**Background**

Garden owners want to feed squirrels without the food lying open to rain and birds. We want a squirrel feeder box with two separate food compartments and a place for the animal to sit. It hangs 1.5 to 2 m up on a tree, post or fence. One side may hold whole nuts of about 20 mm, the other maize or seed. It is a middle-priced garden product, and we expect to sell 5,000 a year.

**Goals**

- Each compartment holds at least 0.8 litre, and the owner can see the level without opening anything.
- Seed can be taken without opening anything. A squirrel can also reach whole nuts unaided, with a push of no more than 0.7 N.
- Whatever it pushes open closes again by itself from any position, even on a trunk that leans back 20°.
- The seat is at least 200 mm wide and 90 mm deep. It stays within 5° of level with 1 kg anywhere on it.
- The owner can refill each side separately and clean the box without tools.

**Constraints**

- Hung up, it carries 5 kg in the compartments and does not swing.
- It hangs on the owner's 4 mm wood screws with 8 mm heads.
- Empty mass is at most 1.6 kg.
- It ships assembled in a carton 260 mm wide, 240 mm high and 160 mm deep inside.
- It stays outdoors all year, from -20 to 40 °C. Water that gets in must run out.
- Squirrels gnaw everything, so no preservative or paint. No thin edge where the animal leans into the box.
- We are a garden woodware firm with saws, planers, CNC routers, drilling jigs, presses, sanding and hand finishing. Regular suppliers provide timber, panels, cut and moulded plastics, sheet metal, turned parts, castings and stock hardware.

## Design

**What the brief asks of the structure**

The worst loads are 10 N at the front edge of the seat, 10 N from an animal leaning into the box, and 50 N of food. The hanger also carries the box itself. The light push and the shallow carton turn out to shape the design more than strength does.

**Design decisions**

1. **Two bins side by side, in 15 mm pine.** Side by side, both bins show their contents at the front; one behind the other, the rear one would be hidden. Each bin is 92.5 mm wide and 90.5 mm deep behind its window. Filled to the window's top, 111 mm above the floor, it holds 92.5 × 90.5 × 111 = 0.93 litre. Pine suits our machines and can be gnawed untreated. The wood comes to about 2,570 cm³, or 1.28 kg at 0.5 g/cm³; panes and metal bring it to about 1.4 kg. Boards of 18 mm would give about 1.7 kg, over the limit. In 12 mm boards, a hinge screw that goes 11 mm deep would leave only 1 mm of wood.

2. **One lid per bin.** A single lid across the box would weigh about 0.2 kg and need about 1 N at its front edge. It would also open both bins at once. Each separate lid is 111 × 118 × 15 mm and weighs about 0.1 kg, or 0.96 N. Its centre of gravity is 57 mm in front of the pin and its front edge 115 mm, so it lifts with 0.96 × 57 / 115 = 0.5 N.

3. **A lid that cannot stay open.** A lid that passes upright would stay there and could later drop on an animal. Here the round screw heads on the hinge's two leaves meet after 81° of travel. The lid's centre of gravity is then 23 mm in front of the pin and 54 mm above it, so its weight still pulls it shut until the trunk leans back atan(23/54) = 23°. The price is that the owner must hold the lid while filling.

4. **A lid that still shuts when the wood moves.** The walls' tops slope 5° and the lid 5.5°, so the lid rests on the front corners and its heel stands 0.9 mm clear. As the back board dries, the hinge sinks by an estimated 0.8 mm, still to be tested. Without the clearance the heel would land first and prop the lid open. The lid's rear edge is bevelled 5.5° to stand plumb, 0.3 mm from the back board. Between the lids is an 8 mm gap. One of 3 mm, between lids of 113.5 mm, would close when they swell by 3 / 113.5 = 2.6%, at about 21% moisture, and lids that rub each other may stay open. Pine made up at 12% swells until about 30%, by 2.6 × (30 − 12) / (21 − 12) = 5.2%, so the lids take up 111 × 0.052 = 5.8 mm. The rest is room for hinge play and for boards that swell more. The price is more rain on the divider.

5. **A nose slot over a wooden rail.** A 15 mm square rail crosses each bin's front with its top at 126 mm. The slot up to the shut lid is 26.5 mm high, enough for a nose to enter and push up. The window ends level with the rail, so the animal leans on wood. At mid-span, 10 N gives 10 × 92.5 / 4 = 231 N·mm, or 0.4 MPa in the rail.

6. **Windows that slide out.** Screwed windows would need a tool. These are 2 mm acrylic panes in grooves 3 mm wide and 4 mm deep, with 1.5 mm of play in width. From -20 to 40 °C a 99 mm pane grows about 0.4 mm. The divider keeps 7 mm of wood between its grooves. An opening 46 mm wide and 25 mm high at each pane's foot lets seed run until its own heap stops it. At a 30° slope the heap reaches 25 / tan 30° = 43 mm, so it stays on the floor's front ledge and the platform.

7. **A seat that folds.** With a fixed platform the box would be 228 mm deep, too much for the carton. Folded up, it is 140 mm deep. The hinges lie on top of the joint, with their pins 17 mm above the platform's underside. Let down, the platform stops with its square rear edge against floor and walls, so it needs no chain or bracket. A 10 N load at the front edge pulls 10 × 105 / 17 = 62 N on the hinges. Even if one hinge takes it all, as it may with the load at a corner, that is 21 N on each of its three screws in the platform. If both leaves slip 0.3 mm on their screws and the pin has 0.1 mm of play, the platform tips 0.7 / 17, or 2.4°.

8. **A back board free to move.** Its grain runs across. With upright grain, 2% of swelling would widen its 230 mm by 4.6 mm, while the floor's length hardly changes. Now it moves in height instead, against walls with upright grain. So its six screws sit in two rows only 75 mm apart, and it is not fixed to the floor. These six alone hold the loaded box to its back, and plated screws would rust before the stainless hinges do. So all ten body screws are stainless steel, at a slightly higher price.

9. **A flush hanger.** A bought keyhole bridge sits in an 8 mm recess high in the back, so the board lies flat on the tree. With 5 kg of food and a 1 kg animal it carries (5 + 1.4 + 1) × 9.81 = 73 N on two M3 screws. Two 4.5 mm holes low in the back take screws that stop swinging; the owner reaches them with the panes out.

**Making 5,000 a year**

- Back board: edge-glued panel, recess, rear holes and outline routed from behind; front holes drilled in a jig.
- Walls and divider: sawn to the slope, grooved, drilled in a jig. The grooves run full length, so the cutter passes straight through.
- Floor: sawn to length; drains and hinge pilots on the router, the rest in a jig.
- Platform: routed in one set-up.
- Lids: sawn with a tilted blade, then drilled in a jig.
- Rails: sawn from square strip, dowel sockets drilled in a jig.
- Panes: laser cut from masked sheet.
- Finish: sanded, flamed and brushed by hand before plastic and metal go on.
- Bought: two 35 mm and two 50 mm stainless butt hinges, 20 round-head screws 3 × 12, ten stainless countersunk screws 3 × 35, three beech dowels 6 × 40, the hanger with two M3 × 14 screws and lock nuts.

**Assembly**

1. Hinge the platform to the floor while no rail is in the driver's way.
2. Stand the divider on the floor and screw it from below.
3. Glue a dowel through the divider and a rail onto each end, shallow socket inward; then glue in the outer dowels.
4. Glue on the walls, screw each to the floor, and clamp the rails flush in front until the glue sets.
5. Screw on the back board, then fit the hanger.
6. Slide in the panes.
7. Hinge on the lids over a 1 mm shim at the heel and an 8 mm one between them; then draw the shims out.

**Check against the brief**

- Capacity 0.8 litre, level visible: met, 0.93 litre behind clear fronts. Windows set back 12 mm would leave 92.5 × 78.5 × 111 = 0.81 litre, so they can go no further.
- Seed without opening anything: met by the feed openings as drawn; whether maize still runs through lower ones must be tried. Whole nuts may jam there and are taken under the lid.
- Push 0.7 N: met by a dry lid, 0.5 N at its front edge and 0.96 × 57 / 91 = 0.60 N just behind the rail. At 30% moisture it weighs 1.30 / 1.12 = 1.16 times as much and takes 0.70 N there, which leaves nothing for hinge friction. Just behind a rail set back 12 mm, 79 mm from the pin, it would take 0.96 × 57 / 79 = 0.69 N dry and 0.80 N wet, and more with a heavier board, so the lids must get lighter and where squirrels push must be watched before the rails are moved that far.
- Closes by itself at 20° lean: to be tested. The lid balances at 23°, so at 20° only about 3 N·mm is left to overcome friction in the hinge.
- Seat 200 × 90 mm: met, 230 × 105 mm.
- Within 5° of level under 1 kg: 2.4° from play on a plumb trunk; to be tested. Missed on a trunk that leans back 20°, as the seat leans with it: unless the buyer waives that, the box needs a wedge behind it.
- Separate refilling, cleaning without tools: met, each bin has its own lid and the windows lift out by hand.
- 5 kg hung, no swinging: each hanger screw takes 73 / 2 = 37 N; to be tested.
- Owner's 4 mm screws: met; the keyhole is 8.5 mm wide, narrowing to 4.5 mm.
- Mass 1.6 kg: met, about 1.4 kg.
- Carton 260 × 240 × 160 mm: met, 230 × 216 × 140 mm folded.
- Drainage: four 6 mm drains in each bin; to be tested.
- No preservative or paint, no thin edge to lean on: met at the rail, missed at the feed openings, whose 2 mm acrylic edges can still be gnawed. Each needs a thick, rounded stainless steel rim; how it passes the rail when the window slides out has to be worked out.
- A year outdoors, -20 to 40 °C: to be tested.
- Price: not costed.

I accept these weak spots, save where I name a change:

- A 5.5° roof sheds rain slowly; 10° or more would be better but makes the back taller.
- The joint between the lids is uncovered, so some rain reaches the divider. At 8 mm it is also wider than the 7 mm of wood between the window grooves, so rain can run down them and wet the food beside them. That misses the brief: the joint needs a cover that lets each lid open and shut alone, still to be worked out.
- The need to keep food from rain and birds is missed: seed that runs out onto the platform lies open to both, and small seed can fall through the drains, which need a stainless steel mesh. Windows and rails must move back and the openings get lower until the heap stays under the lids, to be worked out against the 0.8 litre and tried with maize. Birds can still reach it there: does the buyer accept that?
- A lid forced past its stop strains its hinge.

Open points, not yet in the model that follows; all hold up its release:

- feed openings and their edges, with the buyer's answer on birds
- place of windows and rails, and weight of the lids
- cover between the lids, mesh on the drains
- seat on a leaning trunk, with the buyer's answer

design.py (build123d, millimetres) builds the pieces and their assembly, and ends with product, the parts list, where each made piece names the folder of its shop programs. Its other words: bodies: what moves as one, the first standing still; joins: how the copies of a body hold; joints: a tree, each at 0 in the pose drawn; after: joints that move first; holds_by: the pair that keeps a setting, or hand, or load; stops: copies that meet at the end of a range; order: each copy with the way it comes from, and how far; show: about six seconds of the product at work; stands: false if it is held, hung or bolted down; mounted: what a wall, door or bench holds; comes_out: pulls right out; carries: the load of its use; yearly: how many are made in a year; spec: the ratings, loads, sizes and flows of such a product.

FILE: design.py
"""Twin-compartment squirrel feeder: two bins with lift-up lids and clear fronts, and a folding platform."""

from math import asin, atan, cos, degrees, hypot, radians, tan

from build123d import *


# Box
BOARD = 15
WIDTH = 230
DEPTH = 108
SLOPE = 5  # of the walls' tops
FRONT_H = 152.5
REAR_H = FRONT_H + DEPTH * tan(radians(SLOPE))
SHOULDER_H = 196
CROWN_H = 216
SHOULDER_R = 2
FLOOR_L = WIDTH - 2 * BOARD
BIN_W = (FLOOR_L - BOARD) / 2
BIN_X = (BIN_W + BOARD) / 2
WALL_X = (WIDTH - BOARD) / 2
DRAIN_D = 6
DRAIN_PITCH = 50  # four drains in a square in each bin
DRAIN_Y = 65  # middle of that square
DRAINS = [(x + i * DRAIN_PITCH / 2, DRAIN_Y + j * DRAIN_PITCH / 2)
          for x in (-BIN_X, BIN_X) for i in (-1, 1) for j in (-1, 1)]

# Platform and lids
PLATFORM_D = 105
PLATFORM_R = 15
EDGE_R = 1
LID_SLOPE = SLOPE + 0.5  # a lid rests on the walls' front corners; its heel stays clear as the back board shrinks
LID_GAP = 8  # between the lids, over the middle of the divider: room for both to swell in the rain
LID_W = (WIDTH - LID_GAP) / 2
LID_L = 118
LID_TAIL = 1.5  # the lid's top ends so far behind the hinge pin, just clear of the back board
LID_X = (WIDTH - LID_W) / 2

# Rails, of square strip
RAIL_TOP = 126
RAIL_Y = BOARD / 2
RAIL_Z = RAIL_TOP - BOARD / 2
DOWEL_D, DOWEL_L = 6, 40
GLUE_PLAY = 0.1
DOWEL_IN_WALL = 11
WALL_SOCKET = DOWEL_IN_WALL + 1
OUTER_SOCKET = DOWEL_L - DOWEL_IN_WALL + 1
INNER_SOCKET = (DOWEL_L - BOARD + 1) / 2  # their floors centre the dowel that crosses the divider

# Panes
GROOVE_W = 3
GROOVE_DEPTH = 4
GROOVE_Y = BOARD + GROOVE_W / 2
PANE_T = 2
PANE_PLAY = 1.5
PANE_W = BIN_W + 2 * GROOVE_DEPTH - PANE_PLAY
PANE_H = RAIL_TOP - BOARD
PANE_R = 1
FEED_W, FEED_H, FEED_R = 46, 25, 12

# Stock butt hinges; a hole is (along the pin, from the pin)
LEAF_W, LEAF_T = 15, 1
KNUCKLES, KNUCKLE_R, KNUCKLE_PLAY = 4, 2, 0.2
PIN_D, PIN_HEAD_D, PIN_HEAD_H = 1.9, 3.6, 0.8
LEAF_HOLE_D = 3.6  # room to set a lid's gaps before the screws are tightened
LID_HINGE_L = 35
LID_HOLE_OUT = 9
LID_HINGE_HOLES = [(u, LID_HOLE_OUT) for u in (-12.5, 12.5)]
PLATFORM_HINGE_L = 50
PLATFORM_HINGE_HOLES = [(-20, 9.5), (0, 11), (20, 9.5)]
LID_PIN_Y = DEPTH - KNUCKLE_R
LID_PIN_Z = FRONT_H + LID_PIN_Y * tan(radians(LID_SLOPE)) + (BOARD + KNUCKLE_R) / cos(radians(LID_SLOPE))
PLATFORM_PIN_Z = BOARD + KNUCKLE_R

# Round-head wood screws, DIN 7996
HINGE_SCREW_D, HINGE_SCREW_L, HINGE_SCREW_PITCH = 3, 12, 1.35
HEAD_D, HEAD_H, DOME_R = 6, 2.1, 4
HINGE_PILOT_D, HINGE_PILOT_DEPTH = 2, 11.5

# Countersunk wood screws: the head is 2 d across and d / 2 high
BODY_SCREW_D, BODY_SCREW_L = 3, 35
BODY_PILOT_D, BODY_PILOT_DEPTH = 2, 21
CLEAR_D = 3.5
SINK_D = 2 * BODY_SCREW_D
SIDE_SCREW_Y = (DEPTH + BOARD) / 2
DIVIDER_SCREW_Y = (30, 85)
BACK_SCREW_Z = (60, 135)  # close together: above and below them the back is free to swell and shrink
BACK_SCREWS = [(x, z) for x in (-WALL_X, 0, WALL_X) for z in BACK_SCREW_Z]
BACK_PILOTS = [(x + u, LID_PIN_Z + v) for x in (-LID_X, LID_X) for u, v in LID_HINGE_HOLES]
PLATFORM_PILOTS = [(x + u, v) for x in (-BIN_X, BIN_X) for u, v in PLATFORM_HINGE_HOLES]

# Keyhole hanger, let in flush with the back, on two DIN 965 M3 screws with ISO 10511 lock nuts
HANGER_Z = 199
HANGER_X = (-16, 16)
HANGER_L, HANGER_H, HANGER_T = 44, 20, 1.5
BRIDGE_L, BRIDGE_H = 20, 8
RECESS_L, RECESS_H, RECESS_R = 50, 21, 3.5  # as deep as the bridge is high
KEYHOLE_D, KEYHOLE_W, KEYHOLE_RISE = 8.5, 4.5, 7  # for a 4 mm wood screw with an 8 mm head
M3_D, M3_HEAD_D, M3_PITCH = 3, 5.6, 0.5
M3_L = 14
NUT_AF, NUT_HEX_H, NUT_COLLAR_D, NUT_H = 5.5, 2.4, 5.2, 4

# Holes for the owner's lower 4 mm screws, against swinging and unhooking; reached with the panes out
FIXING_D = 4.5
FIXINGS = [(x, 40) for x in (-25, 25)]

# Each turns a hole's or screw's axis to point out of that face
LEFT, RIGHT = Rot(0, -90, 0), Rot(0, 90, 0)
FRONT, REAR = Rot(90, 0, 0), Rot(-90, 0, 0)
UNDER = Rot(180, 0, 0)
ON_BASE = (Align.CENTER, Align.MIN)


def make_back_board():
    """Edge-glued panel, grain across. Origin: middle of the front face's lower edge."""
    with BuildPart() as back:
        with BuildSketch(Plane.XZ) as outline:
            left, right = (-WIDTH / 2, SHOULDER_H), (WIDTH / 2, SHOULDER_H)
            with BuildLine():
                Polyline(left, (-WIDTH / 2, 0), (WIDTH / 2, 0), right)
                ThreePointArc(right, (0, CROWN_H), left)
            make_face()
            fillet(outline.vertices().group_by(Axis.Y)[-1], SHOULDER_R)
            with Locations(FIXINGS):
                Circle(FIXING_D / 2, mode=Mode.SUBTRACT)
        extrude(amount=-BOARD)
        with BuildSketch(Plane.XZ.offset(-BOARD)):
            with Locations((0, HANGER_Z)):
                RectangleRounded(RECESS_L, RECESS_H, RECESS_R)
        extrude(amount=BRIDGE_H, mode=Mode.SUBTRACT)
        with Locations([Pos(x, BOARD, z) * REAR for x, z in BACK_SCREWS]):
            CounterSinkHole(CLEAR_D / 2, SINK_D / 2, counter_sink_angle=90)
        with Locations([Pos(x, 0, HANGER_Z) * FRONT for x in HANGER_X]):
            CounterSinkHole(CLEAR_D / 2, M3_HEAD_D / 2, counter_sink_angle=90)
        with Locations([Pos(x, 0, z) * FRONT for x, z in BACK_PILOTS]):
            Hole(HINGE_PILOT_D / 2, HINGE_PILOT_DEPTH)
    return back.part


def upright(*grooved):
    """Sloped board, grain upright, grooved on the given sides (-1, 1). Origin: middle of its front foot."""
    with BuildPart() as board:
        with BuildSketch(Plane.YZ):
            Polygon((0, 0), (DEPTH, 0), (DEPTH, REAR_H), (0, FRONT_H), align=None)
        extrude(amount=BOARD / 2, both=True)
        with BuildSketch():
            with Locations([(side * (BOARD - GROOVE_DEPTH) / 2, GROOVE_Y) for side in grooved]):
                Rectangle(GROOVE_DEPTH, GROOVE_W)
        extrude(amount=REAR_H, mode=Mode.SUBTRACT)
        with Locations([Pos(0, DEPTH, z) * REAR for z in BACK_SCREW_Z]):
            Hole(BODY_PILOT_D / 2, BODY_PILOT_DEPTH)
    return board.part


def make_left_wall():
    with BuildPart() as wall:
        add(upright(1))
        with Locations(Pos(BOARD / 2, RAIL_Y, RAIL_Z) * RIGHT):
            Hole(DOWEL_D / 2, WALL_SOCKET)
        with Locations(Pos(-BOARD / 2, SIDE_SCREW_Y, BOARD / 2) * LEFT):
            CounterSinkHole(CLEAR_D / 2, SINK_D / 2, counter_sink_angle=90)
    return wall.part


def make_right_wall():
    with BuildPart() as wall:
        add(make_left_wall())
        mirror(about=Plane.YZ, mode=Mode.REPLACE)
    return wall.part


def make_divider():
    with BuildPart() as divider:
        add(upright(-1, 1))
        with Locations(Pos(BOARD / 2, RAIL_Y, RAIL_Z) * RIGHT):
            Hole(DOWEL_D / 2)
        with Locations([Pos(0, y, 0) * UNDER for y in DIVIDER_SCREW_Y]):
            Hole(BODY_PILOT_D / 2, BOARD + BODY_PILOT_DEPTH)
        split(bisect_by=Plane.XY.offset(BOARD))  # it stands on the floor board
    return divider.part


def make_floor():
    """Origin: middle of the underside's front edge."""
    with BuildPart() as floor:
        with BuildSketch():
            Rectangle(FLOOR_L, DEPTH, align=ON_BASE)
            with Locations(DRAINS):
                Circle(DRAIN_D / 2, mode=Mode.SUBTRACT)
        extrude(amount=BOARD)
        with Locations([(x, y, BOARD) for x, y in PLATFORM_PILOTS]):
            Hole(HINGE_PILOT_D / 2, HINGE_PILOT_DEPTH)
        with Locations([Pos(0, y, 0) * UNDER for y in DIVIDER_SCREW_Y]):
            CounterSinkHole(CLEAR_D / 2, SINK_D / 2, counter_sink_angle=90)
        with Locations(Pos(-FLOOR_L / 2, SIDE_SCREW_Y, BOARD / 2) * LEFT,
                       Pos(FLOOR_L / 2, SIDE_SCREW_Y, BOARD / 2) * RIGHT):
            Hole(BODY_PILOT_D / 2, BODY_PILOT_DEPTH)
    return floor.part


def make_platform():
    """The square rear edge is its stop. Origin: middle of the underside's rear edge."""
    with BuildPart() as platform:
        with BuildSketch() as outline:
            Rectangle(WIDTH, PLATFORM_D, align=(Align.CENTER, Align.MAX))
            fillet(outline.vertices().group_by(Axis.Y)[0], PLATFORM_R)
        extrude(amount=BOARD)
        fillet(platform.edges().group_by(Axis.Z)[-1].sort_by(Axis.Y)[:-1], EDGE_R)
        with Locations([(x, -y, BOARD) for x, y in PLATFORM_PILOTS]):
            Hole(HINGE_PILOT_D / 2, HINGE_PILOT_DEPTH)
    return platform.part


def make_lid():
    """Grain down the slope, rear edge bevelled to stand plumb. Origin: on its top, under the hinge's middle."""
    nose, heel = LID_TAIL - LID_L, LID_TAIL - BOARD * tan(radians(LID_SLOPE))
    with BuildPart() as lid:
        with BuildSketch(Plane.YZ):
            Polygon((nose, -BOARD), (heel, -BOARD), (LID_TAIL, 0), (nose, 0), align=None)
        extrude(amount=LID_W / 2, both=True)
        with Locations([(u, -v) for u, v in LID_HINGE_HOLES]):
            Hole(HINGE_PILOT_D / 2, HINGE_PILOT_DEPTH)
    return lid.part


def make_rail():
    """The shallow socket, toward -x, faces the divider."""
    with BuildPart() as rail:
        Box(BIN_W, BOARD, BOARD)
        with Locations(Pos(-BIN_W / 2, 0, 0) * LEFT):
            Hole(DOWEL_D / 2, INNER_SOCKET)
        with Locations(Pos(BIN_W / 2, 0, 0) * RIGHT):
            Hole(DOWEL_D / 2, OUTER_SOCKET)
    return rail.part


def make_pane():
    """Lies flat. Origin: middle of the lower edge, in the feed opening."""
    with BuildPart() as pane:
        with BuildSketch() as outline:
            Rectangle(PANE_W, PANE_H, align=ON_BASE)
            RectangleRounded(FEED_W, 2 * FEED_H, FEED_R, mode=Mode.SUBTRACT)
            rows = outline.vertices().group_by(Axis.Y)
            fillet(rows[0] + rows[-1], PANE_R)
        extrude(amount=PANE_T)
    return pane.part


def make_leaf(length, holes):
    """Hinge leaf along +y, with every other knuckle. Origin: middle of the pin."""
    pitch = length / KNUCKLES
    with BuildPart() as leaf:
        with BuildSketch(Plane.YZ):
            Circle(KNUCKLE_R)
            with Locations((0, -KNUCKLE_R)):
                Rectangle(LEAF_W, LEAF_T, align=Align.MIN)
            Circle(KNUCKLE_R - LEAF_T, mode=Mode.SUBTRACT)
        extrude(amount=length / 2, both=True)
        with Locations((pitch / 2, 0)), GridLocations(2 * pitch, 0, KNUCKLES // 2, 1):
            Box(pitch + KNUCKLE_PLAY, 2 * (KNUCKLE_R + KNUCKLE_PLAY), 3 * KNUCKLE_R, mode=Mode.SUBTRACT)
        with Locations(holes):
            Hole(LEAF_HOLE_D / 2)
    return leaf.part


def make_pinned_leaf(length, holes):
    """The fixed leaf, with the pin headed at both ends."""
    with BuildPart() as leaf:
        add(make_leaf(length, holes))
        Cylinder(PIN_D / 2, length, rotation=(0, 90, 0))
        with GridLocations(length + PIN_HEAD_H, 0, 2, 1):
            Cylinder(PIN_HEAD_D / 2, PIN_HEAD_H, rotation=(0, 90, 0))
        rims = leaf.edges().sort_by(Axis.X)
        fillet([rims[0], rims[-1]], 0.75 * PIN_HEAD_H)
    return leaf.part


def make_hanger():
    """Bridge with a keyhole, narrow end toward -y. Origin: between its feet."""
    with BuildPart() as hanger:
        with BuildSketch(Plane.XZ):
            Rectangle(HANGER_L, HANGER_T, align=ON_BASE)
            RectangleRounded(BRIDGE_L, 2 * BRIDGE_H, 2 * HANGER_T)
            RectangleRounded(BRIDGE_L - 2 * HANGER_T, 2 * (BRIDGE_H - HANGER_T), HANGER_T, mode=Mode.SUBTRACT)
        extrude(amount=HANGER_H / 2, both=True)
        split(bisect_by=Plane.XY)
        with BuildSketch():
            with Locations([(x, 0) for x in HANGER_X]):
                Circle(CLEAR_D / 2)
            SlotCenterToCenter(KEYHOLE_RISE, KEYHOLE_W, rotation=90)
            with Locations((0, KEYHOLE_RISE / 2)):
                Circle(KEYHOLE_D / 2)
        extrude(amount=BRIDGE_H, mode=Mode.SUBTRACT)
    return hanger.part


def make_screw(d, length, head_d, head_h=0, pointed=True):
    """Cross-recess screw, countersunk or with a round head of the given height. Origin: on the face of the work."""
    tip_r, tip_l = (0.04 * d, 1.2 * d) if pointed else (0.4 * d, 0.1 * d)
    with BuildPart() as screw:
        with BuildSketch(Plane.XZ):
            if head_h:
                Rectangle(head_d / 2, head_h, align=Align.MIN)
                with Locations((0, head_h - DOME_R)):
                    Circle(DOME_R, mode=Mode.INTERSECT)
            else:
                Polygon((0, 0), (0, -head_d / 2), (head_d / 2, 0), align=None)
            Polygon((0, 0), (0, -length), (tip_r, -length), (d / 2, tip_l - length), (d / 2, 0), align=None)
        revolve(axis=Axis.Z)
        for plane in (Plane.XZ, Plane.YZ):
            with BuildSketch(plane):
                Polygon((-0.55 * d, head_h), (0, head_h - 0.65 * d), (0.55 * d, head_h), align=None)
            extrude(amount=d / 8, both=True, mode=Mode.SUBTRACT)
    return screw.part


def make_nut():
    with BuildPart() as nut:
        with BuildSketch():
            RegularPolygon(NUT_AF / 2, 6, major_radius=False)
        extrude(amount=NUT_HEX_H)
        with BuildSketch():
            Circle(NUT_COLLAR_D / 2)
        extrude(amount=NUT_H)
        Hole(M3_D / 2)
    return nut.part


def make_dowel():
    with BuildPart() as dowel:
        Cylinder((DOWEL_D - GLUE_PLAY) / 2, DOWEL_L)
        chamfer(dowel.edges().filter_by(GeomType.CIRCLE), DOWEL_D / 10)
    return dowel.part


def screw_seats(leaves, holes):
    """Where the screws' heads bear on hinge leaves at the given places."""
    return [leaf * Pos(u, v, LEAF_T - KNUCKLE_R) for leaf in leaves for u, v in holes]


def copies(name, first, last):
    return [f"{name}-{n}" for n in range(first, last + 1)]


if __name__ == "__main__":
    lid, rail, pane, dowel, nut = make_lid(), make_rail(), make_pane(), make_dowel(), make_nut()
    back_leaf = make_pinned_leaf(LID_HINGE_L, LID_HINGE_HOLES)
    lid_leaf = make_leaf(LID_HINGE_L, LID_HINGE_HOLES)
    floor_leaf = make_pinned_leaf(PLATFORM_HINGE_L, PLATFORM_HINGE_HOLES)
    platform_leaf = make_leaf(PLATFORM_HINGE_L, PLATFORM_HINGE_HOLES)
    hinge_screw = make_screw(HINGE_SCREW_D, HINGE_SCREW_L, HEAD_D, HEAD_H)
    body_screw = make_screw(BODY_SCREW_D, BODY_SCREW_L, SINK_D)
    hanger_screw = make_screw(M3_D, M3_L, M3_HEAD_D, pointed=False)

    on_back = [Pos(x, LID_PIN_Y, LID_PIN_Z) * FRONT for x in (-LID_X, LID_X)]
    lid_pins = [Pos(x, LID_PIN_Y, LID_PIN_Z) * Rot(LID_SLOPE, 0, 0) for x in (-LID_X, LID_X)]
    on_lids = [pin * Rot(0, 0, 180) for pin in lid_pins]
    on_floor = [Pos(x, 0, PLATFORM_PIN_Z) for x in (-BIN_X, BIN_X)]
    on_platform = [pin * Rot(0, 0, 180) for pin in on_floor]
    dowel_x = FLOOR_L / 2 + DOWEL_IN_WALL - DOWEL_L / 2
    hanger_y = DEPTH + BOARD - BRIDGE_H

    assembly = Compound(children=[
        Location() * make_floor(),  # Floor-1
        Location() * make_divider(),  # Divider-1
        Pos(-WALL_X, 0, 0) * make_left_wall(),  # Left wall-1
        Pos(WALL_X, 0, 0) * make_right_wall(),  # Right wall-1
        Pos(0, DEPTH, 0) * make_back_board(),  # Back board-1
        Location() * make_platform(),  # Platform-1
        *[pin * Pos(0, 0, -KNUCKLE_R) * lid for pin in lid_pins],  # Lid
        Pos(-BIN_X, RAIL_Y, RAIL_Z) * Rot(0, 0, 180) * rail,  # Rail-1
        Pos(BIN_X, RAIL_Y, RAIL_Z) * rail,  # Rail-2
        *[Pos(x, RAIL_Y, RAIL_Z) * RIGHT * dowel for x in (-dowel_x, 0, dowel_x)],  # Dowel
        *[Pos(x, GROOVE_Y + PANE_T / 2, BOARD) * FRONT * pane for x in (-BIN_X, BIN_X)],  # Pane
        *[place * back_leaf for place in on_back],  # Lid hinge fixed leaf
        *[place * lid_leaf for place in on_lids],  # Lid hinge moving leaf
        *[place * floor_leaf for place in on_floor],  # Platform hinge fixed leaf
        *[place * platform_leaf for place in on_platform],  # Platform hinge moving leaf
        *[seat * hinge_screw for seat in screw_seats(on_back + on_lids, LID_HINGE_HOLES)],  # Hinge screw
        *[seat * hinge_screw for seat in screw_seats(on_floor + on_platform, PLATFORM_HINGE_HOLES)],  # Hinge screw
        *[Pos(0, y, 0) * UNDER * body_screw for y in DIVIDER_SCREW_Y],  # Body screw
        Pos(-WIDTH / 2, SIDE_SCREW_Y, BOARD / 2) * LEFT * body_screw,  # Body screw-3
        Pos(WIDTH / 2, SIDE_SCREW_Y, BOARD / 2) * RIGHT * body_screw,  # Body screw-4
        *[Pos(x, DEPTH + BOARD, z) * REAR * body_screw for x, z in BACK_SCREWS],  # Body screw
        Pos(0, hanger_y, HANGER_Z) * REAR * make_hanger(),  # Hanger-1
        *[Pos(x, DEPTH, HANGER_Z) * FRONT * hanger_screw for x in HANGER_X],  # Hanger screw
        *[Pos(x, hanger_y + HANGER_T, HANGER_Z) * REAR * nut for x in HANGER_X],  # Hanger nut
    ])

# A lid opens until the round heads on its hinge's two leaves meet; its weight is then well ahead of the pin,
# and shuts it on a leaning trunk too
DOME_UNDER = KNUCKLE_R - LEAF_T - HEAD_H + DOME_R  # a head's centre of curvature lies so far under the pin
HEADS_MEET = 2 * degrees(asin(DOME_R / hypot(LID_HOLE_OUT, DOME_UNDER)) - atan(DOME_UNDER / LID_HOLE_OUT))
LID_OPEN = round(90 + LID_SLOPE - HEADS_MEET, 1)
# The platform folds until it meets the front edges of walls and divider; let go, it drops back level
FOLDED = round(90 + degrees(atan(KNUCKLE_R / PLATFORM_D)), 1)
LID_UP = [0, -tan(radians(LID_SLOPE)), 1]
LID_HINGE = {"bought": f"stainless butt hinge {LID_HINGE_L} x {2 * LEAF_W} x {LEAF_T}",
             "material": "stainless steel 304", "finish": "stainless steel"}
PLATFORM_HINGE = {**LID_HINGE, "bought": f"stainless butt hinge {PLATFORM_HINGE_L} x {2 * LEAF_W} x {LEAF_T}"}
PINE = {"material": "pine", "finish": "#b8825a flamed pine"}

product = {
    "name": "Twin-compartment squirrel feeder",
    "yearly": 5000,

    "pieces": {
        "Back board": {"folder": "back_board", **PINE},  # glued up from strips, drawn as one board
        "Left wall": {"folder": "left_wall", **PINE},
        "Right wall": {"folder": "right_wall", **PINE},
        "Divider": {"folder": "divider", **PINE},
        "Floor": {"folder": "floor", **PINE},
        "Platform": {"folder": "platform", **PINE},
        "Lid": {"folder": "lid", **PINE},
        "Rail": {"folder": "rail", **PINE},
        "Pane": {"folder": "pane", "material": "acrylic", "finish": "clear"},
        # The dowel's flutes are drawn as an even glue gap
        "Dowel": {"bought": f"fluted beech dowel {DOWEL_D} x {DOWEL_L}", "material": "beech", "finish": "beech"},
        "Lid hinge fixed leaf": LID_HINGE,
        "Lid hinge moving leaf": LID_HINGE,
        "Platform hinge fixed leaf": PLATFORM_HINGE,
        "Platform hinge moving leaf": PLATFORM_HINGE,
        "Hinge screw": {"bought": f"round-head cross-recess wood screw DIN 7996 {HINGE_SCREW_D}x{HINGE_SCREW_L}",
                        "material": "stainless steel 304", "finish": "stainless steel",
                        "threads": [{"male": True, "d": HINGE_SCREW_D, "pitch": -HINGE_SCREW_PITCH,
                                     "from": [0, 0, 0], "to": [0, 0, -HINGE_SCREW_L]}]},
        "Body screw": {"bought": f"WOOD {BODY_SCREW_D}x{BODY_SCREW_L}",
                       "material": "stainless steel 304", "finish": "stainless steel"},
        "Hanger": {"bought": f"keyhole bridge hanger {HANGER_L} x {HANGER_H} x {HANGER_T}",
                   "material": "stainless steel 304", "finish": "stainless steel"},
        "Hanger screw": {"bought": f"countersunk cross-recess screw DIN 965 M{M3_D}x{M3_L}",
                         "material": "stainless steel 304", "finish": "stainless steel",
                         "threads": [{"male": True, "d": M3_D, "pitch": M3_PITCH,
                                      "from": [0, 0, (M3_D - M3_HEAD_D) / 2], "to": [0, 0, -M3_L]}]},
        "Hanger nut": {"bought": f"ISO10511 M{M3_D}", "material": "stainless steel 304", "finish": "stainless steel"},
    },
    "bodies": {
        "box": ["Floor-1"],
        "left lid": ["Lid-1", "Lid hinge moving leaf-1", *copies("Hinge screw", 5, 6)],
        "right lid": ["Lid-2", "Lid hinge moving leaf-2", *copies("Hinge screw", 7, 8)],
        "platform": ["Platform-1", *copies("Platform hinge moving leaf", 1, 2), *copies("Hinge screw", 15, 20)],
        "left pane": ["Pane-1"],
        "right pane": ["Pane-2"],
    },

    "joins": [  # waterproof wood glue, EN 204 D4
        ["Left wall-1", "Floor-1", "glue"], ["Right wall-1", "Floor-1", "glue"],
        ["Dowel-1", "Left wall-1", "glue"], ["Dowel-1", "Rail-1", "glue"],
        ["Dowel-2", "Divider-1", "glue"], ["Dowel-2", "Rail-1", "glue"], ["Dowel-2", "Rail-2", "glue"],
        ["Dowel-3", "Right wall-1", "glue"], ["Dowel-3", "Rail-2", "glue"],
        ["Rail-1", "Left wall-1", "glue"], ["Rail-1", "Divider-1", "glue"],
        ["Rail-2", "Right wall-1", "glue"], ["Rail-2", "Divider-1", "glue"],
    ],
    "joints": [
        *[{"name": name, "type": "hinge", "on": "box", "moves": name, "at": [x, LID_PIN_Y, LID_PIN_Z],
           "axis": [-1, 0, 0], "range": [0, LID_OPEN], "holds_by": "hand"}
          for name, x in (("left lid", -LID_X), ("right lid", LID_X))],
        {"name": "platform", "type": "hinge", "on": "box", "moves": "platform", "at": [0, 0, PLATFORM_PIN_Z],
         "axis": [-1, 0, 0], "range": [0, FOLDED], "holds_by": "hand"},
        *[{"name": f"{side} pane", "type": "slide", "on": "box", "moves": f"{side} pane", "at": [x, GROOVE_Y, BOARD],
           "axis": [0, 0, 1], "range": [0, REAR_H - BOARD], "after": {f"{side} lid": 75},
           "comes_out": True, "holds_by": "hand"}
          for side, x in (("left", -BIN_X), ("right", BIN_X))],
    ],
    "stops": [
        {"joint": "left lid", "at": 0, "between": ["Lid-1", "Left wall-1"]},
        {"joint": "left lid", "at": LID_OPEN, "between": ["Hinge screw-5", "Hinge screw-2"]},
        {"joint": "right lid", "at": 0, "between": ["Lid-2", "Right wall-1"]},
        {"joint": "right lid", "at": LID_OPEN, "between": ["Hinge screw-7", "Hinge screw-4"]},
        {"joint": "platform", "at": 0, "between": ["Platform-1", "Floor-1"]},
        {"joint": "platform", "at": FOLDED, "between": ["Platform-1", "Divider-1"]},
        {"joint": "left pane", "at": 0, "between": ["Pane-1", "Floor-1"]},
        {"joint": "right pane", "at": 0, "between": ["Pane-2", "Floor-1"]},
    ],
    "order": [
        {"put": ["Floor-1"]},
        # The platform is hinged on first: the rails would stand in the driver's way
        {"put": ["Platform-1"], "from": [0, -1, 0], "travel": 20},
        *[{"put": [f"Platform hinge fixed leaf-{n}", f"Platform hinge moving leaf-{n}"],
           "from": [0, 0, 1], "travel": 20} for n in (1, 2)],
        {"put": copies("Hinge screw", 9, 20), "from": [0, 0, 1], "travel": 20},
        {"put": ["Divider-1"], "from": [0, 0, 1], "travel": 20},
        {"put": copies("Body screw", 1, 2), "from": [0, 0, -1], "travel": 40},
        # The rails are clamped flush with the front edges of divider and walls until the glue has set
        {"put": ["Dowel-2"], "from": [1, 0, 0], "travel": 40},
        {"put": ["Rail-1"], "from": [-1, 0, 0], "travel": 20},
        {"put": ["Rail-2"], "from": [1, 0, 0], "travel": 20},
        {"put": ["Dowel-1"], "from": [-1, 0, 0], "travel": 40},
        {"put": ["Dowel-3"], "from": [1, 0, 0], "travel": 40},
        {"put": ["Left wall-1"], "from": [-1, 0, 0], "travel": 20},
        {"put": ["Body screw-3"], "from": [-1, 0, 0], "travel": 40},
        {"put": ["Right wall-1"], "from": [1, 0, 0], "travel": 20},
        {"put": ["Body screw-4"], "from": [1, 0, 0], "travel": 40},
        {"put": ["Back board-1"], "from": [0, 1, 0], "travel": 20},
        {"put": copies("Body screw", 5, 10), "from": [0, 1, 0], "travel": 40},
        {"put": copies("Hanger screw", 1, 2), "from": [0, -1, 0], "travel": 30},
        {"put": ["Hanger-1"], "from": [0, 1, 0], "travel": 20},
        {"put": copies("Hanger nut", 1, 2), "from": [0, 1, 0], "travel": 20},
        {"put": copies("Pane", 1, 2), "from": [0, 0, 1], "travel": REAR_H},
        # Each lid lies on a shim under its heel until its hinge is screwed tight
        {"put": copies("Lid", 1, 2), "from": LID_UP, "travel": 60},
        *[{"put": [f"Lid hinge fixed leaf-{n}", f"Lid hinge moving leaf-{n}"],
           "from": [0, -1, 1], "travel": 40} for n in (1, 2)],
        {"put": copies("Hinge screw", 5, 8), "from": LID_UP, "travel": 40},
        {"put": copies("Hinge screw", 1, 4), "from": [0, -1, 0], "travel": 40},
    ],
    "show": [
        {"move": {"left lid": 75}, "seconds": 1},
        {"move": {"left lid": 0, "right lid": 80}, "seconds": 1},
        {"move": {"right pane": 90}, "seconds": 0.8},
        {"move": {"right pane": 0}, "seconds": 0.8},
        {"move": {"right lid": 0}, "seconds": 0.6},
        {"move": {"platform": 90}, "seconds": 1},
        {"move": {"platform": 0}, "seconds": 1},
    ],
    "carries": [{"on": ["Platform-1"], "newtons": 10}, {"on": ["Floor-1"], "newtons": 50}],
    "stands": False,
    "mounted": ["Hanger-1", "Back board-1"],  # on the owner's screws, in the keyhole and the lower holes
    "spec": {
        "size": [WIDTH, PLATFORM_D + DEPTH + BOARD, CROWN_H],
        "loads": [{"on": "Platform-1", "newtons": 10, "way": [0, 0, -1], "at": [0, PLATFORM_R - PLATFORM_D, BOARD]},
                  {"on": "Rail-2", "newtons": 10, "way": [0, 0, -1], "at": [BIN_X, RAIL_Y, RAIL_TOP]},
                  {"on": "Floor-1", "newtons": 50, "way": [0, 0, -1], "at": [BIN_X, DRAIN_Y, BOARD]}],
    },
}
